Contractors who clean culverts, settling tanks and pump sumps now drain them and send people in with shovels. A maker of cleaning equipment wants to sell them a tracked underwater dredging robot that works with the basin full. An operator on the bank steers it by camera while it loosens the silt and pumps it ashore. The water is fresh, murky and full of sand, so wearing parts must be replaceable in an ordinary workshop.

The robot is craned in level. It runs from the surface station that customers already own, through a 50 m umbilical, and delivers into their 50 m of 4 inch hose.

| Need | Target or limit |
|---|---|
| Volume | 60 a year |
| Build cost, without station | at most EUR 15,000 |
| Size, working head level, slurry hose and umbilical off | at most 2,100 long, 700 wide, 700 mm high |
| Mass | at most 400 kg |
| Water depth | 8 m, IP68 |
| Delivery, slurry of density 1.2 | 50 m³/h to 15 m above the water |
| Solids passed | up to 25 mm |
| Working edge | reaches the floor; lifts 250 mm clear |
| Silt carried in the head | 20 kg |
| Push at the working edge | 2,700 N |
| Umbilical | 750 N drag; 2,700 N when snagged |
| Travel | at least 12 m/min |
| Mean ground pressure | at most 25 kPa |
| Downhill slope, head loaded | 15 degrees |
| Station supply | oil, 57 L/min at 16 MPa; 24 V DC, 20 A; flushing water |

# The design

**1. Put the pump at the silt**

A pump at the skip, 15 m above the water, can't draw: the atmosphere lifts water only about 10 m. So the pump rides on the robot. At 50 m³/h it needs 15 m of lift, 1.3 m for the slurry's extra weight over 8 m of depth, and about 1.5 m for the hose: 18 m in all.

A 170 mm impeller at 2,400 r/min has a rim speed of 21.4 m/s. Half of u²/g is 23 m, which I expect at 60 m³/h. That takes 1,200 x 9.81 x 0.0167 x 23 = 4.5 kW, or 28 N m at 64% efficiency. A 16 cm³ piston motor with 13.7 MPa left across it gives 16 x 13.7 / 2π x 0.92 = 32 N m, so it drives the impeller directly.

The hood's slots are 25 mm wide, and stop larger stones before the pump. The suction spout hangs about 38 mm over the box's floor at its axis, to lift settled sand. The box has a bolted cleanout at the back.

**2. Loosen the silt across the full width, inside 700 mm**

A 200 mm auger in two halves of opposite hand feeds toward the middle. A motor on its end would be simplest, but the bearing caps already measure 594 mm over all, and about 170 mm of motor makes 764. The motor therefore stands on the hood and drives a 16:24 bevel pair in the middle. At its 5.2 MPa relief the 160 cm³ motor gives about 160 N m at the auger, or 1,600 N at the rim. Reversing frees a stone.

**3. Tracks that float on silt and still push**

Four wheels with 130 x 100 mm contacts would press with 3,780 N / 52,000 mm² = 73 kPa. Two 130 mm tracks, 600 mm between wheel centres, give 24 kPa.

If one track takes the whole 2,700 N in a turn, its sprocket needs 2,700 x 0.105 = 284 N m. A 250 cm³ orbital motor is rated at 320 N m here, and gives 370 at its 11 MPa relief. It needs no gearbox, which serves the cost aim. One turn of 11 teeth moves 660 mm, so 23 r/min is 15 m/min.

The idler sits in a fork that slides on the track beam, with a screw and two jam nuts for tension. Each track beam hangs on two 60 x 30 x 4 mm cross tubes. With the robot's weight on one track, they see 3,780 N x 103 mm / (2 x 5,380 mm³) = 36 MPa.

**4. A head that reaches the floor and holds against a push**

The head pivots 268 mm above the floor, and swings 10 degrees down and 25 up. The lip meets the floor at about 8 degrees down and lifts to 280 mm.

With the lip on the floor, the push asks 2,700 x 0.268 = 724 N m. The head and silt, taken as 140 kg at the auger's axis, ask 140 x 9.81 x 0.325 = 446 more. Two 40/25 rams pull 12 kN each; at the shortest lever, 97 mm, that is 2,330 N m. One ram would leave no margin. A counterbalance valve holds the head, and hose-burst valves guard the rams' hoses.

**5. A dry hull, so that the umbilical stays thin**

Valves on the bank would need ten work lines and a drain, each 50 m long. With the valves aboard, three oil lines do, which saves cost and drag. Five proportional valves sit on one steel manifold under a gasketed lid.

The floor is the largest plain panel. As a clamped plate 540 mm wide at 8 m, 10 mm steel sees 0.32 x 0.08 x 540² / 10² = 75 MPa, leaving out the rails beneath it. At 5 mm it would see 300 MPa, beyond the steel's yield. The narrower sides and nose are 5 mm. The stern is 20 mm, because it carries the tail and the fittings.

Outside, pressure seals rated at 0.5 MPa run on hard-chromed tracks and face the water; those of the wheels and the gear case also lie behind labyrinth shields. The pump's shaft has a silicon carbide face seal.

**6. Take the umbilical's pull on a rope**

The hoses and cable are tied with slack to an 8 mm wire rope. Its eye hangs on a 16 mm spacer in the tail boom: 2,700 x 60 / 4 / 402 = 101 MPa at most. The boom's sides run down to the tail tray and forward to the stern as keels.

**7. Hoses and leads that survive the lift**

- Tight-bend hoses loop between nose and head. The auger's feed is DN10, because its arch closes to an estimated radius of 68 mm. DN13 may bend to 65, which leaves too little; DN10 may bend to 50.
- The pump's return hangs between the tracks.
- The jets' water comes over the hull's shoulders in steel tube, then in hose outside the arms.
- At 6.3 A the 50 m of 4 mm² cores lose 2.8 V; 21.2 V arrives, or 22.7 with the supply set to 25.5 V, and a hot valve coil needs 18.

**How it is made, at 60 a year**

- Hull, beams, forks, hood and boom: laser-cut mild steel, bent where needed and welded. This serves the cost aim and needs no tooling. Threads and bolt holes that must line up are finished after welding.
- Inner beam walls and auger flights: S355.
- Ballast plate: flame-cut from 30 mm mild steel, drilled and tapped.
- Shafts, axles, bosses, gear covers and pump housing: turned.
- Volute and idlers: sand-cast iron, because their shapes are hollow or curved. They need draft and machining stock.
- Impeller: sand-cast 42CrMo4, hardened against sand, its bore ground afterwards.
- Lip, liner and sprockets: 450 HB wear plate; lip and liner are bolted on.
- Gear case and manifold: milled from the solid.
- Bought: tracks, hydraulic motors, rams, valves, bevel pair, bearings, seals, fittings, hose coupling, lamps, camera and radio remote.

**Assembly and service**

1. Weld and paint the chassis, hull and head, with seats and threads masked.
2. Build the rollers and idlers, then fit the forks, track motors and sprockets.
3. Bolt the hull to the chassis; lever on the tracks and tension them. Screw in the hose elbows under the floor, and then bolt on the ballast plate, which closes their way in.
4. Fit the manifold, valves and electrical box through the lid's opening.
5. Bring the gear case in through the hood's mouth. Lay in the auger halves, push the hexagon shaft through, press on its seal sleeves and fit the caps.
6. Build the pump and bolt it to the suction box.
7. Hang the head and pin the rams; connect the hoses and umbilical, test, and close the lid.

In service the lip comes off with five screws, the cleanout cover with four. Grease pumped into the gear case drives sand out past its seals. Shims behind the impeller close the gap again as its vanes wear. Impeller, liner, auger halves, tracks and sprockets with their hubs come off with spanners and pullers, and seals and bearings with a press, so an ordinary workshop can change them.

**Check against the brief**

| Target | Verdict |
|---|---|
| Volume, 60 a year | Met by the choice of processes: the main special tools are casting patterns, drilling jigs and small dies for the flights |
| Cost | Not costed. Mild steel weldments, direct track motors and valves aboard serve it; bought parts and shop hours are to be priced against the EUR 15,000 before release |
| Size | Met: about 1,910 x 630 x 620 mm, over boom, water hoses and hose arch, with the remote off the lid |
| Mass | 385 kg estimated with ballast, hoses and oil; to be weighed |
| Depth, IP68 | Floor 75 MPa; leak tightness to be tested |
| Delivery | 23 m expected against 18 needed; to be tested |
| Solids | 25 mm slots, with no slack for paint or tolerance; they and the 25 mm gap round the auger must grow toward the pump's 30 mm throat; to be tested |
| Edge travel | Met: floor to 280 mm |
| 20 kg of silt | Rams suffice: 1,170 N m asked with the full push, 2,330 available; arms and brackets are to be proof-loaded |
| Push | Missed under water: drives and rams have the force, but the hull displaces about 55 L, which leaves at most 3,240 N of weight on the tracks, so they slip first. The welded brackets are to be proof-loaded |
| Umbilical | Spacer 101 MPa when snagged; boom welds to be proof-loaded. Towing the 750 N alone asks a friction of 750 / 3,240 = 0.23, to be tried on silt |
| Travel | Met when driving only: 15 m/min takes 11.5 L/min; about 4 m/min while dredging at full flow |
| Ground pressure | 24 kPa at the estimated mass; to be confirmed by weighing |
| Slope | Not shown yet: about 16 degrees estimated against 15, if the load weighs its full 20 kg in water; mass and centre of gravity are to be measured on the first robot, and the ballast corrected |
| Supply | Met for oil and current: pump 40, auger 12, tracks 3 and lift 2 L/min make 57; 6.3 A. The station's water pressure and flow are to be asked for, and the two 4 mm jets checked against them |
| Craned in level | Four swivel eyes rated 400 kg each; a front one takes about 1,550 N of its 3,920 on upright slings. The sling lengths that hang it level are to be found in a trial lift |
| Steering by camera | Sight in murky water isn't shown; to be tried with the lamps lit, and a sonar added if the lip can't be seen |

The ballast is the price of a heavy head far forward. Without it the robot would tip at about 10 degrees if the load weighed its full 20 kg in water. Robot and load then weigh at most 371 - 55 + 20 = 336 kg, with their centre about 250 mm up, so 15 degrees ask for 336 x 250 x (tan 15 - tan 10) = 7,700 kg mm more. A 30 mm steel plate under the tail tray weighs 13.7 kg, or 12 in water, and lies 845 mm behind the idlers' axles and 271 mm up. It gives 12 x (845 - 271 x tan 15) = 9,300 kg mm, which takes the robot to about 16 degrees. On steeper ground the head is carried low, where it props the robot. The plate's thickness is to be corrected once the first robot is weighed; the ground pressure allows 25,000 x 0.156 / 9.81 = 397 kg in all.

The 12 kg that this leaves would add 12 x 9.81 x 0.87 = 100 N under water. The full push would still ask a friction of 2,700 / 3,340 = 0.81, more than silt can be trusted to give, and 3,450 / 3,340 = 1.03 while the umbilical drags with 750 N. What the tracks do hold on silt has to be tried. Would a lower push do?

Some hoses touch. The pump's feed leans on the slurry hose when the head is raised, and its return on the lift hoses near the ends of travel. Both are to be watched for chafing on the first machine, and clipped apart if they rub. The pump's feed carries up to 16 MPa and could burst beside someone, so all four oil hoses run in woven nylon burst sleeves, which take the wear and hold back a jet of oil.

The model that follows doesn't reach the full push under water. We can't release the robot for building until you have answered on it.

design.py (build123d, millimetres) builds the pieces and their assembly, and ends with product, the parts list, where each made piece names the folder of its shop programs. Its other words: bodies: what moves as one, the first standing still; joins: how the copies of a body hold; joints: a tree, each at 0 in the pose drawn; loops: pins that close a linkage; couples: gears, screws, belts and cables; rolls: how it runs on the floor; cables: drawn only; order: each copy with the way it comes from, and how far; show: about six seconds of the product at work; along: threaded on before the wire is fixed; digs: goes into the ground; yearly: how many are made in a year; spec: the ratings, loads, sizes and flows of such a product; drives: what moves each axis; tools: tool points with their payload. Part 1 of 5:

FILE: design.py
"""Tracked hydraulic dredging robot. The head points to -x, and the left side is -y."""

from functools import cache
from math import acos, asin, atan2, cos, degrees, hypot, pi, radians, sin, sqrt, tan

from build123d import *


SIDES = (-1, 1)  # left, right
SHEET, BEND_R = 5, 6  # hull, hood and beams
PLATE = 8  # brackets, arms, forks
COARSE = {3: 0.5, 4: 0.7, 5: 0.8, 6: 1, 8: 1.25, 10: 1.5, 12: 1.75, 16: 2}
CLEAR = {3: 3.4, 4: 4.5, 5: 5.5, 6: 6.6, 8: 9, 10: 11, 12: 13.5, 16: 17}
G14, G12, G3 = 13.157, 20.955, 87.884  # ISO 228 pipe threads G1/4, G1/2 and G3
PITCH = {**COARSE, G14: 1.337, G12: 1.814, G3: 2.309}
GLAND_PITCH = 1.5
PORT_DEPTH, STUD = 16, 12  # a port's thread, and the stud that goes into it
KEYS = {20: (6, 3.5, 2.8), 25: (8, 4, 3.3), 28: (5, 3.7, 1.6), 38: (10, 5, 3.3)}  # DIN 6885 by shaft: width, depth in shaft and in hub
O_CORD, O_GROOVE_W, O_GAP = 2.5, 3.2, 2  # O-rings on spigots and on faces, squeezed 20%
LEAD_IN = 1
SLIP = 0.5  # room for paint and weld pull on each side of a piece that slides into a welded fork; its bolts draw the fork shut
B6204, B30205, B6208, B6007 = (20, 47, 14), (25, 52, 16.25), (40, 80, 18), (35, 62, 14)
CONE_W, CUP_W, CUP_BORE, CUP_ANGLE = 15, 13, 41, 14  # the 30205 is a tapered roller bearing, ISO 355 3CC
TIGHT, SLIDING = 0.006, 0.008  # on the radius of a bearing's seat: k6 on shafts and N7 in bores, or g6 where a ring is pushed on by hand
SEAL_W, SLEEVE_D, SLEEVE_L, SLEEVE_BORE = 7, 25, 15, 19.98  # lip seals, and the pressed sleeves that they run on
CHROME = 0.02  # a seal's track is plunge-ground this much under size, hard-chromed back up to it, and polished
SHIELD_T, SHIELD_WALL, SHIELD_SKIRT, SHIELD_GAP = 3, 2, 5, 0.75  # a cup over a turned neck forms a labyrinth before each pair of seals
PLUG_L = 10  # DIN 906 R1/4, for draining, filling and testing

# Tracks
LINK, LINKS, TEETH = 60, 31, 11
TRACK_Y, TRACK_W = 215, 130
WHEEL_X, WHEEL_Z = 300, 128  # the sprocket is at +x, the idler at -x
PITCH_R, TRACK_IN, TRACK_OUT = 105, 98, 116
GUIDE_GAP, GUIDE_W, GUIDE_H, GUIDE_TIP = 44, 12, 22, 5
TOOTH_HOLE = 18  # the width of the holes that the sprocket drives in; rollers and idlers run on the unbroken band at both sides of them
SPROCKET_T, TOOTH_R, SPROCKET_HOLE, SPROCKET_PCD = 15, 112, 30, 130
HUB_Y, HUB_L, HUB_D, HUB_SEAT, HUB_COLLAR = 199, 36, 58, 50, (70, 5)
ROLLER_X, ROLLER_R = (-55, 81), 54
ROLLER_Z = WHEEL_Z - TRACK_IN + ROLLER_R
RIM_HALF, NECK_R = GUIDE_GAP / 2 - 1, 26
BEAM_X, BEAM_Z, BEAM_HALF = (-125, 150), (62, 174), 40
BEAM_WINDOW = (38, 119, 140)  # from x, to x, lower edge
FORK = [(-322, 146, 14), (-197, 166), (-170, 166), (-120, 130), (122, 130, 12), (122, 62), (-108, 62), (-153, 84), (-290, 84, 30), (-322, 104, 20)]
FORK_SLOT, FORK_HALF, ROLLER_SPAN = 44, BEAM_HALF + SLIP, BEAM_HALF - SHEET - SLIP / 2
IDLER_HALF, ROLLER_HALF = (span - SHIELD_T - SHIELD_GAP for span in (BEAM_HALF, ROLLER_SPAN))
BRIDGE_X, BRIDGE_T, TENSION_Z, TENSION_L, JAM_NUT_T = -190, 10, 148, 100, 8
END_T, NOSE_T, MOTOR_PLATE_Y, MOTOR_PLATE_T, MOTOR_PLATE_R = 10, 20, 186, 12, 68
END_NOTCH, END_TOP, END_LEG = 80, 178, (70, 52)  # the track's lugs pass 28 under the beam's end and 26 over it, and its legs end 22 over the belt
CROSS_X, CROSS_Z, CROSS = (-70, 70), 148, (60, 30, 4)
CHEEK_Y, CHEEK_HALF, RAIL, RAIL_BOLTS = 104, 115, (20, 30), (-95, 0, 95)

# Orbital motors: SAE A two-bolt flange
ORBIT_PILOT, ORBIT_BOLT, ORBIT_FLANGE, ORBIT_SHAFT = 82.55, 53.2, 14, 25
ORBIT_PILOT_L, ORBIT_PORTS, ORBIT_PORT_X, ORBIT_RING = 6.35, (-52, -88), 50, 82
CONE_D, CONE, TAPER, CONE_KEY, SPLIT_PIN_Z, STUD_END = 28.56, (12.5, 48), 1 / 10, 28, 64.5, 70  # the track motors' taper shaft, from the flange

# Hull
HULL_HALF, FLOOR_Z, CREASE_Z, SHOULDER = 275, 286, 394, 38
FLOOR_T, STERN_T = 10, 20
BILGE_Z = FLOOR_Z + FLOOR_T
STERN_X, CHIN_X, NOSE_X, NOSE_Z = 380, -197, -245, 385
LID_X, LID_HALF, FRAME_Z, FRAME_T, LID_T, GASKET_T = -190, 185, 446, 20, 8, 3.2
SQUEEZED = 0.8  # a flat gasket's fitted thickness, as a share of its sheet's
LID_MID, LID_L = (LID_X + STERN_X) / 2, STERN_X - LID_X
LID_Z = FRAME_Z + FRAME_T + GASKET_T + LID_T
HATCH, LID_PITCH = (490, 300), (105, 84)
LID_BOLTS = [((i - 2.5) * LID_PITCH[0], (j - 2) * LID_PITCH[1]) for i in range(6) for j in range(5) if i in (0, 5) or j in (0, 4)]
BROW = 35  # the nose leans back by this above its crease
SOCKET_D, SOCKET_L, SOCKET_OUT, BOSS_D, BOSS_OUT, BOSS_THREAD = 30, 32, 8, 22, 6, 20
BROW_ROW, BROW_SOCKETS = 42, (-110, 36, 96)  # case drain, auger, pump
NOSE_EYE, NOSE_GLAND = (30, 180), (42, -146)  # up the brow, y
CHIN_ROW, CHIN_SOCKETS = 75, (-96, -48, 165, 0)  # lift, lift, pump return, auger
TRACK_SOCKETS, BILGE_PLUG_X = ((310, 45), (340, 85)), 325
STERN_SOCKET, STERN_EYE_Y, CONNECTOR_Z, LAMP_GLAND = (82, 420), 148, 429, (190, 360)
STERN_LOW = (120, 325)  # the case drain leaves on the left, and the hull's relief valve is on the right

# Valves and electrics under the lid
MANIFOLD_X, MANIFOLD = 65, (100, 284, 80)
MANIFOLD_Z = BILGE_Z + BOSS_OUT
MANIFOLD_BOLT, GALLERY_X, GALLERY_Z, GALLERY_D = 130, 23, 30, 14
STATIONS = {"lift": (-96, -1), "left": (-48, 1), "auger": (0, -1), "right": (48, 1), "pump": (96, -1)}  # y, and the face with its ports
WORK_PORT_Z, RETURN_PORT = {"A": 47, "B": 15}, (-48, 24)
VALVE_SCREWS = [(-21.5, -15.5), (19, -16.25), (19, 16.25), (-21.5, 15.5)]  # ISO 4401-03
VALVE_AB, VALVE_PT, VALVE_H, VALVE_THREAD = 8.8, 10.4, 42, 10
BOX_X, BOX_Z, BOX, BOX_WALL, BOX_FLOOR, BOX_LID_T = 240, 390, (110, 170, 55), 10, 8, 4
BOX_GASKET_T, BOX_POST_D, BOX_POST_THREAD, BOX_THREAD, BOARD_THREAD = 1.2, 15, 14, 9, 4.8
BOX_POSTS = [(x, y) for x in (-22, 22) for y in (-18, 18)]
BOX_SCREWS = [(x, y) for x in (-50, 50) for y in (-76, -22, 22, 76)]
BOX_GLAND_Z = CONNECTOR_Z - BOX_Z
BOX_GLANDS = [((-55, y), (-1, 0)) for y in (-64, -38, 0, 38, 64)] + [((x, s * 85), (0, s)) for s in SIDES for x in (2, 26)] + [((55, 0), (1, 0))]
BOARD, BOARD_R, BOARD_T, BOARD_LIFT = (84, 144), 6, 1.6, 10
BOARD_HOLES = [(x, y) for x in (-36, 36) for y in (-66, 66)]
PLUG_IN, PLUG_H = 39, 7  # a plug stands on the board this far in from its gland
PLUGS = {name: (x - PLUG_IN * u, y - PLUG_IN * v) for name, ((x, y), (u, v)) in zip([*STATIONS, "camera", "lamp left", "probe", "lamp right", "station"], BOX_GLANDS)}
PROBE_AT = (180, 0)

# Tail
TRAY_HALF, TRAY_T, TRAY_WALL, TRAY_END, TRAY_TIP = 155, 6, 78, 595, 662
BALLAST, BALLAST_X, BALLAST_BOLT = (220, 270, 30), 545, (75, 100)  # a plate under the tray, behind its drains
BALLAST_BOLTS = [(s * BALLAST_BOLT[0], t * BALLAST_BOLT[1]) for s in SIDES for t in SIDES]
BOOM_HALF, BOOM_T, BOOM_KNEE, BOOM_FLARE, BOOM_RISE, KEEL_DROP = 30, 8, 368, 20, 19, 22
BOOM_TOP = (660, 460)  # the boom's upper edge rises from here
BOOM_L, BOOM_DEPTH, BOOM_FLOOR = 285, 80, (52, 230)
BOOM_BOLTS = [(18, -14), (178, -22), (243, -22)]  # along and across the boom; the first holds the spacer
SPACER_D, SPACER_THREAD = 16, 14
COVER_FROM, COVER_L, COVER_T, COVER_UP, COVER_LIP = 135, 133, 4, 3, (19, 20)  # the lip's length and rise

UMBILICAL_D, SLEEVE_Z = 70, -42
SLEEVED = {"P": (-12, -58, 22), "T": (12, -58, 22), "water": (12, -34, 22), "cable": (-3, -17, 14), "drain": (-14, -35, 16), "rope": (11, -14, 8)}  # across the boom, up, and diameter
GRIP_AT, GRIP_T, GRIP_SQUEEZE, GRIP_TONGUE = 178, 20, 3, 36  # two rubber collars that keep the lines from chafing on the boom
TERMINAL_L, TERMINAL_D, TERMINAL_EYE = 110, 16, (32, 12)  # the wire rope that takes the umbilical's pull hangs on the spacer by a swaged eye

# Lamps and camera
LAMP_X, LAMP_Y, LAMP_Z, LAMP_PIVOT_R = 508, 165, 443, 60
LAMP_FOOT_Z, LAMP_STRAP_T, CAMERA_STRAP_T = 405, 5, 4
CAMERA, CAMERA_PIVOT_R = (-357, -200, 470), 35
CAP_X, CAP_Y, CAP_T, CAP_SCREW = (-385, -305), (168, 260), 8, 14

# Head lift
PIVOT, RAM_BASE, RAM_EYE = (-490, 268), (-408, 386), (-772, 350)
RAM_Y, BRACKET_GAP, ARM_GAP, EYE_PLAY = 233, 38, 60, 1
PIN_D, PIN_SLEEVE_D, BUSH_D, BUSH_FLANGE = 16, 25, 30, 2  # an M16 bolt clamps a sleeve in each fork, and the joint turns on the sleeve
BRACKET_TOP, PIVOT_BOSS_D = 418, 42
GUSSET_END = -110
BRACKET_WINDOW = [(-352, 390, 8), (-292, 394, 12), (-272, 343, 8), (-372, 333, 10)]
ARM_TOP, ARM_UNDER = (-665, 276, 190), (-600, 236, 260)  # the corners that its two concave edges round
RAM_PORTS, RAM_PORT_Z, RAM_BARREL, RAM_BORE, RAM_ROD = (66, 211), 44, (42, 262), 40, 25
RAM_L = hypot(RAM_EYE[0] - RAM_BASE[0], RAM_EYE[1] - RAM_BASE[1])
LIFT_RANGE, RAM_STROKE = (-10, 25), (-56, 19)  # the ends of the stroke are the stops

# Hood and suction box
AUGER, HOOD_R, HOOD_HALF, HOOD_SLOPE, HOOD_BROW = (-815, 202), 130, 270, 25, 73
HOOD_FLOOR = AUGER[1] - HOOD_R
LIP_X = AUGER[0] - (HOOD_BROW + HOOD_R * sin(radians(HOOD_SLOPE))) / cos(radians(HOOD_SLOPE))
LIP_EDGE, LIP_LEAD = LIP_X - 5, 25  # the wear lip lies under the hood's floor, and leads it
LIP_W, LIP_T, LIP_BOLT, LIP_BOLTS = 80, 10, 50, (-220, -110, 0, 110, 220)
GRATE, GRATE_PITCH, GRATE_COLUMNS = 25, 36, 10  # finer than the pump's throat of 30
GRATE_ROWS, GRATE_ARC = (-70, -48, -26), 18  # degrees round the auger
HATCH_GAP = 2  # round the gear case's neck, where it passes the hood
DUCT = [(190, -600), (125, -420)]  # half width and x: where the walls turn in, and where they end
ROOF_AT, PUMP_TILT = (-490, 172), 10
ROOF = [(-110, 195, 60), (25, 146, 60), (90, 128, 60), (142, 80, 40)]
INLET_D, SPOUT_WALL, SPOUT_L = 80, 5, 58
BACK_T, CLEANOUT, CLEANOUT_LAND, CLEANOUT_BOLT = 10, (196, 46), 8, (111, 18)  # the box is raked and flushed out through its back
CAP_D, CAP_RING_T, CAP_PCD, CAP_SPIGOT, CAP_FLANGE, CAP_PRY = 92, 10, 74, 56, 12, (3, 2)

# Auger and its gearing
FLIGHT_D, FLIGHT_PITCH, FLIGHT_T, FLIGHT_ARC, FLIGHTS = 200, 150, 5, 98, 4  # what passes the grate passes the flights' rim too; reversing frees a larger stone
FLIGHT_STEP = FLIGHT_ARC + 1  # with a root gap for the weld
TUBE_D, TUBE_WALL, TUBE_FROM, TUBE_L, TUBE_END_T, HEX = 60, 8, 84, 176, 15, 22
END_FLOAT = 0.8  # of the auger's halves and of its bearings, since the hood is welded
DRIVE_TILT, MODULE, PINION_Z, WHEEL_TEETH, FACE_W, WHEEL_D = 30, 4, 16, 24, 19, 98
CASE_R, CASE_HALF, CASE_TOP, CASE_BORE, CASE_PCD, CASE_RING_D = 64, 50, 150, 100, 114, 85
CASE_THREAD, COVER_THREAD, PAD_THREAD, IMPELLER_THREAD, SLEEVE_HEX = 17, 14, 15, 20, (-22, 48)
CASE_SCREWS = [(x, y) for x in (-39, 39) for y in (-39, 39)]
GEAR_SEAT, GEAR_HALF, GEAR_FRONT, GEAR_TRACK, COVER_NECK_R = 38, 48, 19, 32, 36
COVER_OUT = TUBE_FROM - SHIELD_T - SHIELD_GAP
PINION_FRONT, PINION_BACK, PINION_SHANK, QUILL_D, QUILL_BEARINGS = 33, 61, 47, 47, (62, 135)
SHIM_T, RING_FLOAT = 1, 0.1  # a shim behind each gear is chosen to set the teeth's contact and backlash
DRIVE_PLATE, DRIVE_PLATE_T, DRIVE_HOLE, DRIVE_BOLT, FOOT_T = (112, 172), 16, 62, (38, 75), 20

# Slurry pump, in its own frame: z up the shaft from the roof of the suction box
LINER_T, VOLUTE_H, VOLUTE_ROOM, VOLUTE_WALL, PAD_Z = 8, 66, 56, 9, 88
SCROLL = (92, 126, 140, -150)  # radius at the tongue and at the throat, and their angles
OUTLET, OUTLET_D, OUTLET_PAD, OUTLET_PCD = (-124, 70), 76, 128, 108
LUG_H, LUG_SEAT, SPOT_D, LUG_R, LUG_ANGLES = 21, 19, 18, 15, (95, 30, -30, -85, -135, -170)
IMPELLER_D, VANE_H, SHROUD_T, VANES, IMPELLER_HUB = 170, 40, 8, 4, (28, 60)
VANE_T, VANE_EYE, VANE_ANGLES = 10, 36, (24, 28)  # the radius at which a vane starts, and its angles to the tangent there and at the rim
HOUSING_TOP, HOUSING_SPIGOT, HOUSING_PCD, PUMP_BEARINGS, OIL_LEVEL = 185, 80, 132, (100, 156), 145
PISTON_PILOT, PISTON_PCD, PISTON_FLANGE, PISTON_KNEE, PISTON_BEND = 80, 100, 12, 62, 30  # four-bolt flange with the 80 mm pilot of ISO 3019-2
PISTON_PILOT_L, PISTON_PILOT_DEPTH = 7, 8  # the standard lets the pilot be 0.5 longer
LOCK_AT, LOCK, LOCK_PLATE_T = (-78, -112), (56, 50, 66), 5

# Flushing water
WATER_D, WATER_WALL, WATER_BEND = 22, 2.5, 45
CLAMP, CLAMP_SCREW, CLAMP_BASE_T, CLAMP_COVER_T = (50, 30, 18), 16.5, 8, 3  # DIN 3015-1, group 3
WATER_FRONT, WATER_REAR, CLAMP_X = (-225, 56), (445, 90), 65  # x, and how far up the shoulder
TEE_GAP, JET_BEND = 16, 60
JET_HALF, JET_WALL, JET_UP, POST_Y, POST_T, NOZZLE_Y, NOZZLE_D, NOZZLE_BORE = 185, 3, 102, 101, 25, 72, 10, 4

# Remote control
REMOTE_AT = (100, 35)


# ---------------------------------------------------------------- sketching and placing


def polar(r, angle, about=(0, 0)):
    return (about[0] + r * cos(radians(angle)), about[1] + r * sin(radians(angle)))


def outline(points):
    """A face through corners (x, y) or (x, y, radius)."""
    edges, corners = [], []
    for before, here, after in zip([points[-1], *points], points, [*points[1:], points[0]]):
        p = Vector(*here[:2])
        a, b = ((Vector(*q[:2]) - p).normalized() for q in (before, after))
        r = here[2] if len(here) > 2 else 0
        half = acos(max(-1, min(1, a.dot(b)))) / 2
        corners.append((p + a * (r / tan(half)), p + (a + b).normalized() * (r / sin(half) - r), p + b * (r / tan(half))) if r else (p,))
    for this, following in zip(corners, [*corners[1:], corners[0]]):
        if len(this) == 3:
            edges.append(Edge.make_three_point_arc(*this))
        if (following[0] - this[-1]).length > 1e-6:
            edges.append(Edge.make_line(this[-1], following[0]))
    face = Face(Wire(edges))
    return face if face.normal_at().Z > 0 else -face


def half_section(points):
    """The section of a round piece through (r, z) or (r, z, chamfer), to be revolved about z."""
    out = []
    for before, here, after in zip([points[-1], *points], points, [*points[1:], points[0]]):
        p = Vector(*here[:2])
        out += [tuple(p + (Vector(*q[:2]) - p).normalized() * here[2])[:2] for q in (before, after)] if len(here) > 2 else [here]
    return Plane.XZ * outline(out)


def folded(points, t, r):
    """The section of a bent sheet: one face runs through the points, and the metal lies to their left."""
    p = [Vector(*q) for q in points]
    left = [Vector(0, 0, 1).cross((b - a).normalized()) for a, b in zip(p, p[1:])]
    near, far = [points[0]], [tuple(p[0] + left[0] * t)[:2]]
    for q, m, n in zip(p[1:], left, left[1:]):
        inward = m.cross(n).Z > 0
        near.append((q.X, q.Y, r + t if inward else r))
        far.append((*tuple(q + (m + n) * (t / (1 + m.dot(n))))[:2], r if inward else r + t))
    return outline([*near, points[-1], tuple(p[-1] + left[-1] * t)[:2], *far[::-1]])


def round_end(centre, r, before, after, way=1):
    """Corners that take an outline from one point round a boss and on to another; way is 1 if anticlockwise."""
    def touch(q, turn):
        return degrees(atan2(q[1] - centre[1], q[0] - centre[0]) + turn * acos(r / hypot(q[0] - centre[0], q[1] - centre[1])))
    start = touch(before, way)
    step = way * ((way * (touch(after, -way) - start)) % 360) / 2
    return [(*polar(r / cos(radians(step / 2)), start + step * k, centre), r) for k in (0.5, 1.5)]


def turned(points):
    with BuildPart() as p:
        revolve(half_section(points), Axis.Z)
    return p.part


def ring(bore, outside, width, edge=0.3):
    return turned([(bore / 2, 0, edge), (outside / 2, 0, edge), (outside / 2, width, edge), (bore / 2, width, edge)])


def drilled(d, depth):
    """A drilled hole with its point, from z = 0 down."""
    return turned([(0, 0), (d / 2, 0), (d / 2, -depth), (0, -depth - d / 2 / tan(radians(70)))])


def tap_drill(d):
    return round((d - PITCH[d]) * 20) / 20 if d < 14 else round((d - PITCH[d]) * 4) / 4


def tapped(d, depth):
    """A blind tapped hole from z = 0 down, with the drilled end under the thread."""
    core, end = tap_drill(d) / 2, depth + 2 * PITCH[d]
    return turned([(0, 0), (d / 2, 0), (d / 2, -depth), (core, -depth), (core, -end), (0, -end - core / tan(radians(70)))])


def hexagon(flats, z0, z1):
    """A chamfered hexagon along z."""
    r, c = flats / sqrt(3), flats * 0.062
    with BuildPart() as p:
        with BuildSketch(Plane.XY.offset(z0)):
            RegularPolygon(r, 6)
        extrude(amount=z1 - z0)
        revolve(half_section([(0, z0), (flats / 2 - 0.02, z0), (r + 0.02, z0 + c), (r + 0.02, z1 - c), (flats / 2 - 0.02, z1), (0, z1)]), Axis.Z, mode=Mode.INTERSECT)
    return p.part


def key_seat(shaft, z0, z1):
    """The seat of a parallel key on the +x side of a shaft along z."""
    width, depth, _ = KEYS[shaft]
    with BuildPart() as p:
        with BuildSketch(Plane.YZ.offset(shaft / 2 - depth)):
            with Locations((0, (z0 + z1) / 2)):
                SlotOverall(z1 - z0, width, rotation=90)
        extrude(amount=depth + KEYS[shaft][2] - 0.3)
    return p.part


def keyway(shaft, z0, z1):
    """The keyway on the +x side of a hub's bore."""
    width, _, depth = KEYS[shaft]
    return Solid.make_box(shaft / 2 + depth, width, z1 - z0, Plane((0, -width / 2, z0)))


def at(origin, z=(0, 0, 1), x=None):
    """The place with this origin and these axes."""
    z = Vector(z).normalized()
    x = Vector(x if x is not None else (1, 0, 0) if abs(z.X) < 0.9 else (0, 1, 0))
    return Location(Plane(Vector(origin), x_dir=x - z * x.dot(z), z_dir=z))


def upright(y, t):
    """The place of a plate that is drawn in side view, with its middle at y."""
    return at((0, y + t / 2, 0), (0, -1, 0))


def across(x):
    """The place of a plate that is drawn as (y, z), from x rearward."""
    return at((x, 0, 0), (1, 0, 0), (0, 1, 0))


def outward(xz, side, y, x=(1, 0, 0)):
    """A place on a cross axis, y out from the middle, with z pointing to that side."""
    return at((xz[0], side * y, xz[1]), (0, side, 0), x)


def up(z, turn=0):
    return Location((0, 0, z), (0, 0, turn))


FLIP = Rot(180, 0, 0)
BASE = (Align.CENTER, Align.CENTER, Align.MIN)
TOP = (Align.CENTER, Align.CENTER, Align.MAX)

# Frames that follow from the sizes
CHIN = degrees(atan2(CHIN_X - NOSE_X, NOSE_Z - FLOOR_Z))
BROW_L = (LID_X - NOSE_X - SHEET * cos(radians(BROW))) / sin(radians(BROW))
SHOULDER_L = (HULL_HALF - LID_HALF - SHEET * sin(radians(SHOULDER))) / cos(radians(SHOULDER))
ON_BROW = at((NOSE_X, 0, NOSE_Z), (-cos(radians(BROW)), 0, sin(radians(BROW))), (sin(radians(BROW)), 0, cos(radians(BROW))))  # x up the slope, z out
ON_CHIN = at((NOSE_X, 0, NOSE_Z), (-cos(radians(CHIN)), 0, -sin(radians(CHIN))), (-sin(radians(CHIN)), 0, cos(radians(CHIN))))
ON_SHOULDER = {s: at((0, s * HULL_HALF, CREASE_Z), (0, s * sin(radians(SHOULDER)), cos(radians(SHOULDER)))) for s in SIDES}  # -side * y is up the slope
BOOM = Location((*BOOM_TOP, 0), (0, 0, BOOM_RISE))  # in side view
ON_BOOM = at((BOOM_TOP[0], 0, BOOM_TOP[1]), (-sin(radians(BOOM_RISE)), 0, cos(radians(BOOM_RISE))))
ON_AUGER = Pos(AUGER[0], 0, AUGER[1])
ON_HOOD = ON_AUGER * Rot(0, HOOD_SLOPE, 0)
DRIVE = ON_AUGER * Rot(0, DRIVE_TILT, 0)
PUMP = Pos(ROOF_AT[0], 0, ROOF_AT[1]) * Rot(0, PUMP_TILT, 0)
PISTON_HEAD = Pos(0, 0, PISTON_KNEE) * Rot(0, PISTON_BEND, 0)  # the bent part of the pump motor


def in_boom(along, over):
    return tuple((BOOM * Pos(along, over)).position)[:2]


def brow_x(z):
    return NOSE_X + (z - NOSE_Z) * tan(radians(BROW))


def shoulder_y(z):
    """The inside of the shoulder at that height."""
    return HULL_HALF - (z + SHEET / cos(radians(SHOULDER)) - CREASE_Z) / tan(radians(SHOULDER))


def roof_under(x):
    return ROOF_AT[1] - PLATE / cos(radians(PUMP_TILT)) - (x - ROOF_AT[0]) * tan(radians(PUMP_TILT))


def circle_of(pcd, count, first=0, about=(0, 0)):
    return [polar(pcd / 2, first + 360 * k / count, about) for k in range(count)]


# ---------------------------------------------------------------- standard parts


def shank(d, length):
    return turned([(0, 0), (d / 2, 0), (d / 2, -length, min(0.6, 0.12 * d)), (0, -length)])


FLATS = {6: 10, 8: 13, 10: 16, 12: 18, 16: 24}


@cache
def make_hex_bolt(d, length):
    with BuildPart() as p:
        add(hexagon(FLATS[d], 0, {6: 4, 8: 5.3, 10: 6.4, 12: 7.5, 16: 10}[d]))
        add(shank(d, length))
    return p.part


@cache
def make_cap_screw(d, length):
    head, key = {3: (5.5, 2.5), 4: (7, 3), 5: (8.5, 4), 6: (10, 5), 8: (13, 6), 10: (16, 8), 12: (18, 10)}[d]
    with BuildPart() as p:
        revolve(half_section([(0, 0), (head / 2, 0), (head / 2, d, d / 12), (0, d)]), Axis.Z)
        add(shank(d, length))
        with BuildSketch(Plane.XY.offset(d)):
            RegularPolygon(key / sqrt(3), 6)
        extrude(amount=-0.55 * d, mode=Mode.SUBTRACT)
    return p.part


def make_lip_screw():
    with BuildPart() as p:
        revolve(half_section([(0, 0), (7, 0), (7, 0.7), (6.3, 1.8), (4.8, 3.3), (2.9, 4.4), (0, 4.4)]), Axis.Z)
        add(shank(8, 14))
        with BuildSketch(Plane.XY.offset(4.4)):
            RegularPolygon(5 / sqrt(3), 6)
        extrude(amount=-2.6, mode=Mode.SUBTRACT)
    return p.part


@cache
def make_washer(d):
    bore, outside, t = {6: (6.4, 12, 1.6), 8: (8.4, 16, 1.6), 10: (10.5, 20, 2), 16: (17, 30, 3)}[d]
    with BuildPart() as p:
        Cylinder(outside / 2, t, align=BASE)
        Hole(bore / 2)
    return p.part


def make_lock_nut(d):
    steel, collar, high = {12: (10.8, 16.9, 14.4), 16: (14.8, 22.6, 19.6)}[d]
    with BuildPart() as p:
        add(hexagon(FLATS[d], 0, steel))
        revolve(half_section([(0, steel), (collar / 2, steel), (collar / 2, high, d / 10), (0, high)]), Axis.Z)
        Hole(d / 2)
    return p.part


def make_jam_nut():
    with BuildPart() as p:
        add(hexagon(24, 0, JAM_NUT_T))
        Hole(8)
    return p.part


def make_castle_nut():
    with BuildPart() as p:
        add(hexagon(30, 0, 10))
        Cylinder(14, 16, align=BASE)
        Hole(10)
        with Locations(*[up(10, 30 + 60 * k) for k in range(3)]):
            Box(32, 4.5, 6, align=BASE, mode=Mode.SUBTRACT)
    return p.part


def make_split_pin():
    """It lies along y, with its eye at the positive end and its legs spread at the other."""
    with BuildPart() as p:
        Cylinder(1.85, 31, rotation=(90, 0, 0))
        with Locations((0, 17.5)):
            Torus(2.6, 1.1)
        with Locations((0, -15)):
            Box(12, 1.8, 3.8)
    return p.part


def make_grease_nipple():
    with BuildPart() as p:
        add(shank(6, 5.5))
        add(hexagon(7, 0, 3))
        revolve(half_section([(0, 3), (2.4, 3), (2.4, 6), (3.25, 7), (3.25, 8.5), (1.8, 10.5), (0, 10.5)]), Axis.Z)
    return p.part


def make_bonded_seal():
    return ring(6.7, 11, 1, 0.1)


def make_spring_washer():
    return ring(12.2, 18, 2.5)


def make_eye_bolt():
    """An M10 swivel eye: the ring turns into the pull, about a captive socket screw."""
    with BuildPart() as p:
        revolve(half_section([(0, 0), (12.5, 0), (12.5, 3), (9, 10), (6, 10), (6, 13, 0.6), (0, 13)]), Axis.Z)
        add(shank(10, 17))
        with Locations(Location((0, 0, 24), (90, 0, 0))):
            Torus(17.5, 5)
        with BuildSketch(Plane.XY.offset(8)):
            RegularPolygon(6 / sqrt(3), 6)
        extrude(amount=7, mode=Mode.SUBTRACT)
    return p.part


def make_pipe_plug():
    with BuildPart() as p:
        add(shank(G14, PLUG_L))
        with BuildSketch():
            RegularPolygon(7 / sqrt(3), 6)
        extrude(amount=-5, mode=Mode.SUBTRACT)
    return p.part


def make_purge_nipple():
    """A funnel nipple, which stones can't break off."""
    with BuildPart() as p:
        add(shank(G14, PLUG_L))
        add(hexagon(14, 0, 4))
        revolve(half_section([(0, 1), (1.5, 1), (4, 4), (0, 4)]), Axis.Z, mode=Mode.SUBTRACT)
    return p.part


def make_relief_valve():
    with BuildPart() as p:
        add(shank(G12, STUD))
        add(hexagon(27, 0, 8))
        revolve(half_section([(0, 8), (12, 8), (12, 22, 1.5), (0, 22)]), Axis.Z)
    return p.part


CONNECTOR_STUD, CONNECTOR_NUT, CONNECTOR_D, CONNECTOR_L, PLUG_END = 16, 8, 20, 22, 50


def make_bulkhead_connector():
    """An O-ring under its hexagon seals it on the wall; the plug's locking sleeve screws onto its nose."""
    with BuildPart() as p:
        add(shank(16, CONNECTOR_STUD))
        add(hexagon(22, 0, CONNECTOR_NUT))
        revolve(half_section([(0, CONNECTOR_NUT), (CONNECTOR_D / 2, CONNECTOR_NUT), (CONNECTOR_D / 2, CONNECTOR_L, 1), (0, CONNECTOR_L)]), Axis.Z)
    return p.part


def make_umbilical_plug():
    """It is moulded onto the cable."""
    r, mouth = CONNECTOR_D / 2, CONNECTOR_NUT + 3
    return turned([(r, mouth), (r + 3, mouth, 1), (r + 3, CONNECTOR_L + 10, 1), (r, CONNECTOR_L + 10), (r - 0.5, PLUG_END), (7.1, PLUG_END), (7.1, PLUG_END - 12), (0, PLUG_END - 12), (0, CONNECTOR_L), (r, CONNECTOR_L)])


def make_shim(bore):
    """DIN 988."""
    return ring(bore + 0.1, bore + 10, SHIM_T, 0.05)


def make_gland(d):
    flats, dome, high = {12: (15, 16.7, 22), 16: (19, 21.2, 25)}[d]
    with BuildPart() as p:
        revolve(half_section([(0, -8), (d / 2, -8), (d / 2, 5.5), (dome / 2, 5.5), (dome / 2, high - 5), (d / 2, high), (0, high)]), Axis.Z)
        add(hexagon(flats, 0, 3.5))
        Hole(d / 2 - 2.8)
    return p.part


def make_inner_ring(size):
    return ring(size[0], size[0] + 8.6, size[2])


def make_outer_ring(size):
    return ring(size[0] + 9, size[1], size[2])


def ball_track(r):
    return up(B6007[2] / 2) * Solid.make_torus(B6007[0] / 2 + 4.4, r)


def make_inner_ring_6007():
    with BuildPart() as p:
        add([make_inner_ring(B6007), ball_track(3)])
    return p.part


def make_outer_ring_6007():
    with BuildPart() as p:
        add(make_outer_ring(B6007))
        add(ball_track(3.1), mode=Mode.SUBTRACT)
    return p.part


def raceway(z, gap=0):
    return CUP_BORE / 2 + z * tan(radians(CUP_ANGLE)) - gap, z


def make_inner_ring_30205():
    bore, _, top = B30205
    return turned([(bore / 2, top - CONE_W, 0.3), raceway(top - CONE_W, 0.05), raceway(CUP_W, 0.05), (CUP_BORE / 2 - 1, top), (bore / 2, top, 0.3)])


def make_outer_ring_30205():
    """The cup, with its back on z = 0."""
    return turned([raceway(0), (B30205[1] / 2, 0, 0.3), (B30205[1] / 2, CUP_W, 0.3), raceway(CUP_W)])


def make_lip_seal(bore, outside):
    """Its back lies on z = 0; the open side, with the spring, faces the water, whose pressure closes the lip."""
    return turned([(bore / 2, 0), (outside / 2, 0, 0.5), (outside / 2, SEAL_W, 0.5), (outside / 2 - 2, SEAL_W), (outside / 2 - 2, 2), (bore / 2 + 3, 2), (bore / 2 + 3, SEAL_W - 1), (bore / 2, SEAL_W - 1)])


def make_o_ring(bore):
    with BuildPart() as p:
        Torus((bore + O_CORD) / 2, O_CORD / 2)
    return p.part


def face_groove(top, depth, bore):
    """For an O-ring that the water presses inward."""
    with BuildPart() as p:
        with BuildSketch(Plane.XY.offset(top)):
            Circle(bore / 2 + O_GROOVE_W)
            Circle(bore / 2, mode=Mode.SUBTRACT)
        extrude(amount=-depth)
    return p.part


def dirt_shield(shaft, tight, neck):
    """A cup that is pressed on a shaft with that interference; its back lies on z = 0, and its skirt hangs over a neck of that radius."""
    bore, inside, end = (shaft - tight) / 2, neck + SHIELD_GAP, -SHIELD_T - SHIELD_SKIRT
    return turned([(bore, 0), (inside + SHIELD_WALL, 0, 0.5), (inside + SHIELD_WALL, end), (inside, end), (inside, -SHIELD_T), (bore, -SHIELD_T, 0.5)])


def lead_in(d):
    """The chamfer in the mouth of a bore, from z = 0 down."""
    return turned([(0, 0), (d / 2 + LEAD_IN, 0), (d / 2 - 1, -LEAD_IN - 1), (0, -LEAD_IN - 1)])


def make_key(shaft, ends):
    return key_seat(shaft, *ends)


def make_spacer():
    """A hexagon spacer with a stud, M3."""
    with BuildPart() as p:
        add(hexagon(5.5, 0, BOARD_LIFT))
        add(shank(3, 4))
        with Locations(up(BOARD_LIFT)):
            Cylinder(1.5, 7, align=TOP, mode=Mode.SUBTRACT)
    return p.part


# ---------------------------------------------------------------- hose fittings

# Compact wire-braid hoses, SAE 100R17, of the tight-bend kind: DN6, DN10 and DN13 are 13, 16 and 22 across, and may bend to radii of 40, 50 and 65
SWIVEL_NUTS, ADAPTORS = {13: 15, 16: 22, 22: 25}, {G14: 17, G12: 24}  # spanners, by the hose's outside and by the stud
END_L, ELBOW_R, ELBOW_LEG, TUBE_END_L, TEE_L = 58, 19, 51, 72, 56
GUARD_D = 22  # a heavy spiral guard on a DN10 hose
WEAVE_T = 1  # a woven nylon burst sleeve


def ferrule(hose, length=34):
    """The crimped sleeve, from z = 0 to its mouth."""
    r = hose / 2 + 2.5
    return turned([(hose / 4, 0), (r, 0, 1.5), (r, length, 0.8), (hose / 2 + 0.1, length), (hose / 2 + 0.1, length - 12), (hose / 4, length - 12)])


def swivel(hose, port=G12):
    """Stud, adaptor and swivel nut."""
    nut = SWIVEL_NUTS[hose]
    with BuildPart() as p:
        add(shank(port, STUD))
        Cylinder(nut / 2 - 2, 25, align=BASE)
        add(hexagon(max(ADAPTORS[port], nut + 2), 0, 7))
        add(hexagon(nut, 9, 22))
        Hole(hose / 4)
    return p.part


def bent_tube(d, bore, r, angle):
    """A bend that starts up z at the origin and turns toward +x."""
    with BuildPart() as p:
        with BuildSketch():
            Circle(d / 2)
            Circle(bore / 2, mode=Mode.SUBTRACT)
        revolve(axis=Axis((r, 0, 0), (0, 1, 0)), revolution_arc=angle)
    return p.part


def make_hose_end(hose, port=G12):
    with BuildPart() as p:
        add(swivel(hose, port))
        with Locations(up(END_L - 34)):
            add(ferrule(hose))
    return p.part


def elbow_mouth(angle):
    return Pos(ELBOW_R, 0, 25) * Rot(0, angle, 0) * Pos(-ELBOW_R, 0, ELBOW_LEG)


def elbow_leg(hose, angle):
    """Bend and sleeve of an elbow, above its nut."""
    d = hose / 2 + 5
    with BuildPart() as p:
        with Locations(up(25)):
            add(bent_tube(d, hose / 2, ELBOW_R, angle))
        with Locations(elbow_mouth(angle) * up(-34)):
            add(turned([(hose / 4, 34 - ELBOW_LEG), (d / 2, 34 - ELBOW_LEG), (d / 2, 0), (hose / 4, 0)]))
            add(ferrule(hose))
    return p.part


def make_hose_elbow(hose, angle, port=G12):
    with BuildPart() as p:
        add(swivel(hose, port))
        add(elbow_leg(hose, angle))
    return p.part


def cutting_ring_nut():
    """The coupling on a tube's end: the tube stops at z = 0, and comes from below."""
    with BuildPart() as p:
        add(hexagon(32, -16, 0))
        Cylinder(12, 25, align=BASE)
        add(hexagon(27, 3, 16))
        Hole(WATER_D / 4)
        Cylinder(WATER_D / 2, 16, align=TOP, mode=Mode.SUBTRACT)
    return p.part


def make_tube_hose_end():
    with BuildPart() as p:
        add(cutting_ring_nut())
        with Locations(up(24)):
            add(ferrule(22, TUBE_END_L - 24))
    return p.part


def make_tube_hose_elbow():
    with BuildPart() as p:
        add(cutting_ring_nut())
        add(elbow_leg(22, JET_BEND))
    return p.part


def make_tee():
    """The run lies along y, and the branch with its hose sleeve points up z."""
    with BuildPart() as p:
        Cylinder(13, 2 * TEE_GAP, rotation=(90, 0, 0))
        Cylinder(10, 24, align=BASE)
        with Locations(*[at((0, s * TEE_GAP, 0), (0, s, 0)) for s in SIDES]):
            add(hexagon(30, 0, 16))
            Cylinder(WATER_D / 2, 16, align=BASE, mode=Mode.SUBTRACT)
        with Locations(up(TEE_L - 34)):
            add(ferrule(22))
        Cylinder(8, 2 * TEE_GAP, rotation=(90, 0, 0), mode=Mode.SUBTRACT)
        Cylinder(5.5, 24, align=BASE, mode=Mode.SUBTRACT)
    return p.part


BANJO_UP, BANJO_OUT, BANJO_TURN = 11, 58, 15


def make_banjo():
    with BuildPart() as p:
        add(shank(G14, 10))
        revolve(half_section([(0, 0), (14, 0, 4), (14, 2 * BANJO_UP, 4), (0, 2 * BANJO_UP)]), Axis.Z)
        add(hexagon(22, 2 * BANJO_UP, 2 * BANJO_UP + 9))
        with Locations(at((0, 0, BANJO_UP), (1, 0, 0))):
            Cylinder(6, BANJO_OUT - 32, align=BASE)
            add(hexagon(15, 16, 22))
            with Locations(up(BANJO_OUT - 34)):
                add(ferrule(13))
            Cylinder(3.25, BANJO_OUT - 30, align=BASE, mode=Mode.SUBTRACT)
        with Locations(up(BANJO_UP + 5)):
            Cylinder(4, 30, align=TOP, mode=Mode.SUBTRACT)
    return p.part


def make_plug():
    with BuildPart() as p:
        add(shank(G12, STUD))
        Cylinder(13, 4, align=BASE)
        with BuildSketch(Plane.XY.offset(4)):
            RegularPolygon(10 / sqrt(3), 6)
        extrude(amount=-8, mode=Mode.SUBTRACT)
    return p.part


DRAIN_BEND = 60
DRAIN_LEG = Pos(22, 0, 32) * Rot(0, DRAIN_BEND, 0) * Pos(-22, 0, 0)
DRAIN_L = 150


def make_drain_valve():
    """An in-line check valve on an elbow, with a hose sleeve."""
    with BuildPart() as p:
        add(swivel(16))
        with Locations(up(25)):
            add(turned([(4, 0), (8, 0), (8, 7), (4, 7)]))
        with Locations(up(32)):
            add(bent_tube(16, 8, 22, DRAIN_BEND))
        with Locations(DRAIN_LEG):
            add(turned([(4, 0), (8, 0), (8, 14), (11, 14), (11, DRAIN_L - 32), (4, DRAIN_L - 32)]))
            for flats, z0, z1 in ((22, 16, 30), (32, 36, 100), (27, 103, 114)):
                add(hexagon(flats, z0, z1))
            with Locations(up(DRAIN_L - 34)):
                add(ferrule(16))
            Cylinder(4, DRAIN_L - 30, align=BASE, mode=Mode.SUBTRACT)
    return p.part


def make_clamp_half():
    """DIN 3015; the tube's axis is y."""
    with BuildPart() as p:
        Box(*CLAMP[:2], CLAMP[2] - 0.4, align=BASE)
        fillet(p.edges().filter_by(Axis.Z), 4)
        with Locations(up(CLAMP[2])):
            Cylinder(WATER_D / 2, CLAMP[1], rotation=(90, 0, 0), mode=Mode.SUBTRACT)
        with GridLocations(2 * CLAMP_SCREW, 0, 2, 1):
            Hole(CLEAR[6] / 2)
    return p.part


def make_clamp_cover():
    with BuildPart() as p:
        Box(*CLAMP[:2], CLAMP_COVER_T, align=BASE)
        fillet(p.edges().filter_by(Axis.Z), 4)
        with GridLocations(2 * CLAMP_SCREW, 0, 2, 1):
            Hole(CLEAR[6] / 2)
    return p.part


# ---------------------------------------------------------------- undercarriage


def on_track(links):
    """The place on the pitch line that many links on from under the sprocket: x along the track, z outward."""
    run, turn = 2 * WHEEL_X, pi * PITCH_R
    s = links * 2 * (run + turn) / LINKS % (2 * (run + turn))
    back = s >= run + turn
    s -= back * (run + turn)
    place = Pos(WHEEL_X - max(s - turn, 0), 0, 0) * Rot(0, 180 - degrees(min(s, turn) / PITCH_R), 0) * up(PITCH_R)
    return Rot(0, 180 * back, 0) * place


def make_track():
    """Rubber on steel cords and cross links; the origin lies midway between the wheels."""
    with BuildPart() as tread:
        with BuildSketch(Plane.XY.offset(TRACK_OUT - PITCH_R - 2)):
            add(outline([(-22, 16), (8, 16), (20, TRACK_W / 2), (-14, TRACK_W / 2)]))
        with BuildSketch(Plane.XY.offset(WHEEL_Z - PITCH_R)):
            add(outline([(-14, 19), (0, 19), (11, TRACK_W / 2 - 4), (-5, TRACK_W / 2 - 4)]))
        loft(ruled=True)
    with BuildPart() as guide:
        with BuildSketch(Plane.XY.offset(TRACK_IN - PITCH_R + 1)):
            Rectangle(28, GUIDE_W)
        with BuildSketch(Plane.XY.offset(TRACK_IN - PITCH_R - GUIDE_H)):
            with Locations((0, 2 + (GUIDE_TIP - GUIDE_W) / 2)):
                Rectangle(10, GUIDE_TIP)
        loft(ruled=True)
    with BuildPart() as p:
        with BuildSketch(Plane.XZ):
            SlotCenterToCenter(2 * WHEEL_X, 2 * TRACK_OUT)
            SlotCenterToCenter(2 * WHEEL_X, 2 * TRACK_IN, mode=Mode.SUBTRACT)
        extrude(amount=TRACK_W / 2, both=True)
        with Locations(*[on_track(k + 0.5) * up(0, turn) for k in range(LINKS) for turn in (0, 180)]):
            add(tread.part)
        with Locations(*[on_track(k + 0.5) * up(0, turn) * Pos(0, (GUIDE_GAP + GUIDE_W) / 2) for k in range(LINKS) for turn in (0, 180)]):
            add(guide.part)
        with Locations(*[on_track(k) for k in range(LINKS)]):
            Box(LINK / 2, TOOTH_HOLE, 26, mode=Mode.SUBTRACT)
    return p.part


def make_sprocket():
    """A tooth points along +x, over a lightening hole."""
    with BuildPart() as p:
        with BuildSketch():
            Circle(TRACK_IN)
            with PolarLocations(0, TEETH):
                add(outline([(TRACK_IN - 7, -14), (TOOTH_R, -7, 4), (TOOTH_R, 7, 4), (TRACK_IN - 7, 14)]))
            Circle(HUB_SEAT / 2 + 0.1, mode=Mode.SUBTRACT)
            with PolarLocations(SPROCKET_PCD / 2, 5):
                Circle(SPROCKET_HOLE / 2, mode=Mode.SUBTRACT)
        extrude(amount=SPROCKET_T)
    return p.part


def cone_r(z):
    return (CONE_D - (z - CONE[0]) * TAPER) / 2


def make_sprocket_hub():
    """It overhangs the taper's small end, so that the nut draws it on."""
    shoulder, start, (collar, high) = TRACK_Y + SPROCKET_T / 2 - HUB_Y, HUB_Y - MOTOR_PLATE_Y, HUB_COLLAR
    with BuildPart() as p:
        revolve(half_section([(cone_r(start), 0, 0.5), (HUB_SEAT / 2, 0, 1), (HUB_SEAT / 2, shoulder), (collar / 2, shoulder),
                              (collar / 2, shoulder + high, 3), (HUB_D / 2, shoulder + high), (HUB_D / 2, HUB_L, 2), (cone_r(start + HUB_L), HUB_L)]), Axis.Z)
        add(keyway(CONE_KEY, 0, HUB_L), mode=Mode.SUBTRACT)
    return p.part


WHEEL_STACK = SHIELD_T + SLEEVE_L + B6204[2]  # shield, sleeve and bearing on each end of an axle


def wheel_bore(half, span):
    """The necks and the bore of an idler or roller from +z to -z: two seats for a bearing and its seals, and a shoulder between them."""
    seat, inner = B6204[1] / 2 - TIGHT, span - WHEEL_STACK
    side = [(NECK_R, half - SHIELD_SKIRT), (NECK_R, half), (seat, half, 0.5), (seat, inner), (20.5, inner)]
    return [*side, *[(r, -z, *c) for r, z, *c in side[::-1]]]


IDLER_SIDE = [(38, IDLER_HALF - SHIELD_SKIRT), (39, 24), (54, 6), (80, 6), (89, RIM_HALF), (TRACK_IN, RIM_HALF - 0.5)]

def web_corners(edges):
    return [e for e in edges.filter_by(GeomType.CIRCLE) if any(abs(e.radius - r) < 0.01 for r, _ in IDLER_SIDE[1:4])]


def make_idler():
    with BuildPart() as p:
        revolve(half_section([*wheel_bore(IDLER_HALF, BEAM_HALF), *[(r, -z) for r, z in IDLER_SIDE], *IDLER_SIDE[::-1]]), Axis.Z)
        fillet(web_corners(p.edges()), 6)
    return p.part


def make_roller():
    side = [(29, ROLLER_HALF - SHIELD_SKIRT), (29, RIM_HALF), (ROLLER_R, RIM_HALF, 2)]
    with BuildPart() as p:
        revolve(half_section([*wheel_bore(ROLLER_HALF, ROLLER_SPAN), *[(r, -z, *c) for r, z, *c in side], *side[::-1]]), Axis.Z)
    return p.part


AXLE_THREAD = 20


def axle(span):
    """Its ends stop short of the shields' backs, so that the bolts clamp the bearings' inner rings."""
    end, collar, r = span - 0.3, span - WHEEL_STACK, B6204[0] / 2 + TIGHT
    with BuildPart() as p:
        revolve(half_section([(0, -end), (r, -end, 0.5), (r, -collar), (13, -collar), (13, collar), (r, collar), (r, end, 0.5), (0, end)]), Axis.Z)
        with Locations(up(end), FLIP * up(end)):
            add(tapped(10, AXLE_THREAD), mode=Mode.SUBTRACT)
    return p.part


def make_idler_axle():
    return axle(BEAM_HALF)


def make_roller_axle():
    return axle(ROLLER_SPAN)


def make_seal_sleeve():
    """Its press fit keeps the water from passing under it, and its polished hard chrome bears the sand."""
    return ring(SLEEVE_BORE, SLEEVE_D, SLEEVE_L, 0.5)


def make_wheel_shield():
    """Behind it the wheel is packed with grease for life, between its seals too."""
    return dirt_shield(B6204[0], 0.02, NECK_R)


def make_left_beam():
    """Top and outer wall, about the track's middle plane; the window lets the mud out."""
    x0, x1, sill = BEAM_WINDOW
    with BuildPart() as p:
        extrude(Plane.YZ.offset(BEAM_X[0]) * folded([(BEAM_HALF - 1, BEAM_Z[1]), (-BEAM_HALF, BEAM_Z[1]), (-BEAM_HALF, BEAM_Z[0])], SHEET, BEND_R), amount=BEAM_X[1] - BEAM_X[0])
        with BuildSketch(Plane.XZ):
            add(outline([(x0, sill, 8), (x1, sill, 8), (x1, BEAM_Z[1] + 1), (x0, BEAM_Z[1] + 1)]))
        extrude(amount=2 * BEAM_HALF, mode=Mode.SUBTRACT)
        with Locations(*[outward((x, ROLLER_Z), 1, 0) for x in ROLLER_X]):
            Hole(CLEAR[10] / 2)
    return p.part


def make_right_beam():
    with BuildPart() as p:
        add(mirror(make_left_beam(), Plane.XZ, mode=Mode.PRIVATE))
    return p.part


def make_beam_wall():
    """It closes the beam on the inner side."""
    (x0, x1), low, top = BEAM_X, BEAM_Z[0], BEAM_Z[1] - SHEET
    with BuildPart() as p:
        with BuildSketch():
            add(outline([(x0, low), (x1, low), (x1, top), (x0, top)]))
            with Locations(*[(x, ROLLER_Z) for x in ROLLER_X]):
                Circle(CLEAR[10] / 2, mode=Mode.SUBTRACT)
        extrude(amount=SHEET)
    return p.part


def make_beam_nose():
    half, top = BEAM_HALF - SHEET, BEAM_Z[1] - SHEET
    with BuildPart() as p:
        extrude(outline([(-half, 112), (half, 112), (half, top, BEND_R + 1), (-half, top, BEND_R + 1)]), amount=NOSE_T)
        with Locations((0, TENSION_Z)):
            Hole(CLEAR[16] / 2)
    return p.part


def make_beam_end():
    """Its legs reach down outside the track's guide lugs, and keep stones from the sprocket."""
    inside = BEAM_HALF - SHEET
    side = [(inside, END_NOTCH, 5), (inside, BEAM_Z[0]), (inside + 12, END_LEG[1], 5), (*END_LEG, 5), (52, END_TOP, 8)]
    with BuildPart() as p:
        extrude(outline([*side, *[(-y, *rest) for y, *rest in side[::-1]]]), amount=END_T)
    return p.part


def make_motor_plate():
    """The motor's shaft passes in through the slot, and its pilot then enters the bore. It tapers away from both runs of the track."""
    front, r = BEAM_X[1] + END_T - WHEEL_X, MOTOR_PLATE_R
    low, high = (front, END_NOTCH + 4 - WHEEL_Z), (front, END_TOP - 6 - WHEEL_Z)
    with BuildPart() as p:
        with BuildSketch():
            add(outline([low, *round_end((0, 0), r, low, high), high]))
            Circle(ORBIT_PILOT / 2 + 0.2, mode=Mode.SUBTRACT)
            Rectangle(2 * r, 36, align=(Align.MIN, Align.CENTER), mode=Mode.SUBTRACT)
            with GridLocations(0, 2 * ORBIT_BOLT, 1, 2):
                Circle(CLEAR[12] / 2, mode=Mode.SUBTRACT)
        extrude(amount=MOTOR_PLATE_T)
    return p.part


def fork_side(end):
    """A side of the fork, before (-1) or behind (1) the seam at its bridge."""
    with BuildPart() as p:
        with BuildSketch():
            add(outline(FORK))
            with Locations((-WHEEL_X, WHEEL_Z)):
                Circle(CLEAR[10] / 2, mode=Mode.SUBTRACT)
            with Locations(*[(x, ROLLER_Z) for x in ROLLER_X]):
                SlotCenterToCenter(FORK_SLOT, CLEAR[10], mode=Mode.SUBTRACT)
            with Locations((BRIDGE_X + BRIDGE_T / 2 + end * WHEEL_X, WHEEL_Z)):
                Rectangle(2 * WHEEL_X, 2 * WHEEL_Z, mode=Mode.INTERSECT)
        extrude(amount=PLATE)
    return p.part


def make_fork_nose():
    return fork_side(-1)


def make_fork_plate():
    return fork_side(1)


def make_tension_screw():
    """It is welded to the bridge and slides in the beam's nose; its nuts lie where the fork is low, so that a spanner swings under the track."""
    return shank(16, TENSION_L)


def make_fork_bridge():
    with BuildPart() as p:
        extrude(outline([(-FORK_HALF, 92), (FORK_HALF, 92), (FORK_HALF, 180, 6), (-FORK_HALF, 180, 6)]), amount=BRIDGE_T)
    return p.part


def make_cross_tube():
    with BuildPart() as p:
        with BuildSketch(Plane.XZ):
            RectangleRounded(*CROSS[:2], 2 * CROSS[2])
            RectangleRounded(CROSS[0] - 2 * CROSS[2], CROSS[1] - 2 * CROSS[2], CROSS[2], mode=Mode.SUBTRACT)
        extrude(amount=TRACK_Y - BEAM_HALF, both=True)
    return p.part


def make_cheek():
    """The hull stands on its top edge."""
    low, top = CROSS_Z - 35, FLOOR_Z
    with BuildPart() as p:
        with BuildSketch():
            add(outline([(-CHEEK_HALF, low, 15), (CHEEK_HALF, low, 15), (CHEEK_HALF, top, 5), (-CHEEK_HALF, top, 5)]))
            with Locations(*[(x, CROSS_Z) for x in CROSS_X]):
                RectangleRounded(CROSS[0] + 0.3, CROSS[1] + 0.3, 2 * CROSS[2], mode=Mode.SUBTRACT)
            with Locations(*[(x, FLOOR_Z - RAIL[1] / 2) for x in RAIL_BOLTS]):
                Circle(CLEAR[10] / 2, mode=Mode.SUBTRACT)
            with Locations((0, 208)):
                SlotOverall(150, 44, mode=Mode.SUBTRACT)
        extrude(amount=PLATE)
    return p.part


def make_orbital_motor():
    """An orbital motor behind its flange face, with its ports on +x."""
    with BuildPart() as p:
        revolve(half_section([(0, ORBIT_PILOT_L), (ORBIT_PILOT / 2, ORBIT_PILOT_L, 1), (ORBIT_PILOT / 2, 0), (42, 0), (42, -92), (49, -104), (49, -112), (50, -112), (50, -136, 0.8), (49, -136), (49, -138), (50, -138, 0.8), (50, -160, 3), (0, -160)]), Axis.Z)
        with BuildSketch():
            add(outline([(-48, -30, 30), (0, -72, 14), (48, -30, 30), (48, 30, 30), (0, 72, 14), (-48, 30, 30)]))
            with GridLocations(0, 2 * ORBIT_BOLT, 1, 2):
                Circle(CLEAR[12] / 2, mode=Mode.SUBTRACT)
        extrude(amount=-ORBIT_FLANGE)
        with BuildSketch(Plane.YZ):
            with Locations((0, sum(ORBIT_PORTS) / 2)):
                RectangleRounded(38, 72, 12)
        extrude(amount=ORBIT_PORT_X)
        with Locations(*[at((ORBIT_PORT_X, 0, z), (1, 0, 0)) for z in ORBIT_PORTS]):
            Cylinder(G12 / 2, PORT_DEPTH, align=TOP, mode=Mode.SUBTRACT)
        with Locations(*circle_of(74, 7, 10), (0, 0)):
            add(hexagon(14, -169, -160))
        Cylinder(16.05, 40, mode=Mode.SUBTRACT)
        with Locations(up(-10)):
            Cylinder(20.05, 10, align=TOP, mode=Mode.SUBTRACT)
    return p.part


ORBIT_COLLAR = [(0, -19.9), (20, -19.9), (20, -10.1), (16, -10.1)]


def make_track_motor_shaft():
    middle = sum(CONE) / 2
    with BuildPart() as p:
        revolve(half_section([*ORBIT_COLLAR, (16, CONE[0] - 1), (CONE_D / 2, CONE[0] - 1), *[(cone_r(z), z) for z in CONE], (10, CONE[1]), (10, STUD_END, 1), (0, STUD_END)]), Axis.Z)
        add(key_seat(CONE_KEY, middle - 7, middle + 7))
        with Locations(up(SPLIT_PIN_Z)):
            Cylinder(2, 22, rotation=(90, 0, 0), mode=Mode.SUBTRACT)
    return p.part


def make_hub_washer():
    return ring(21, 37, 3)


# ---------------------------------------------------------------- hull

FLOOR_SOCKETS = [(x, s * y) for s in SIDES for x, y in TRACK_SOCKETS]
INSIDE_HALF = HULL_HALF - SHEET
FLOOR_FRONT = CHIN_X + SHEET * cos(radians(CHIN))


def make_hull_floor():
    with BuildPart() as p:
        with BuildSketch():
            add(outline([(FLOOR_FRONT, -INSIDE_HALF), (STERN_X, -INSIDE_HALF), (STERN_X, INSIDE_HALF), (FLOOR_FRONT, INSIDE_HALF)]))
            with Locations(*FLOOR_SOCKETS):
                Circle(SOCKET_D / 2 + 0.15, mode=Mode.SUBTRACT)
            with Locations(*[(MANIFOLD_X, s * MANIFOLD_BOLT) for s in SIDES]):
                Circle(BOSS_D / 2 + 0.15, mode=Mode.SUBTRACT)
            with Locations((BILGE_PLUG_X, 0)):
                Circle(G14 / 2, mode=Mode.SUBTRACT)
        extrude(amount=FLOOR_T)
    return p.part


def make_left_hull_side():
    fold = CREASE_Z - (BEND_R + SHEET) * tan(radians(90 - SHOULDER) / 2)
    start = (BEND_R + SHEET) * tan(radians(90 - SHOULDER) / 2)
    front = [brow_x(CREASE_Z + s * sin(radians(SHOULDER))) for s in (start, SHOULDER_L + 1)]
    top = polar(SHOULDER_L, SHOULDER, (-HULL_HALF, CREASE_Z))
    with BuildPart() as p:
        extrude(Plane.YZ.offset(NOSE_X) * folded([top, (-HULL_HALF, CREASE_Z), (-HULL_HALF, FLOOR_Z)], SHEET, BEND_R), amount=STERN_X - NOSE_X)
        with BuildSketch(Plane.XZ):
            add(outline([(CHIN_X, FLOOR_Z), (NOSE_X + 3, NOSE_Z - 7), (front[0], fold - 2), (front[0], LID_Z), (NOSE_X - 9, LID_Z), (NOSE_X - 9, FLOOR_Z)]))
        extrude(amount=HULL_HALF, mode=Mode.SUBTRACT)
        with BuildSketch(Plane(ON_SHOULDER[-1])):
            add(outline([(front[0], start), (front[1], SHOULDER_L + 1), (front[0], SHOULDER_L + 1)]))
        extrude(amount=-SHEET, mode=Mode.SUBTRACT)
    return p.part


def make_right_hull_side():
    with BuildPart() as p:
        add(mirror(make_left_hull_side(), Plane.XZ, mode=Mode.PRIVATE))
    return p.part
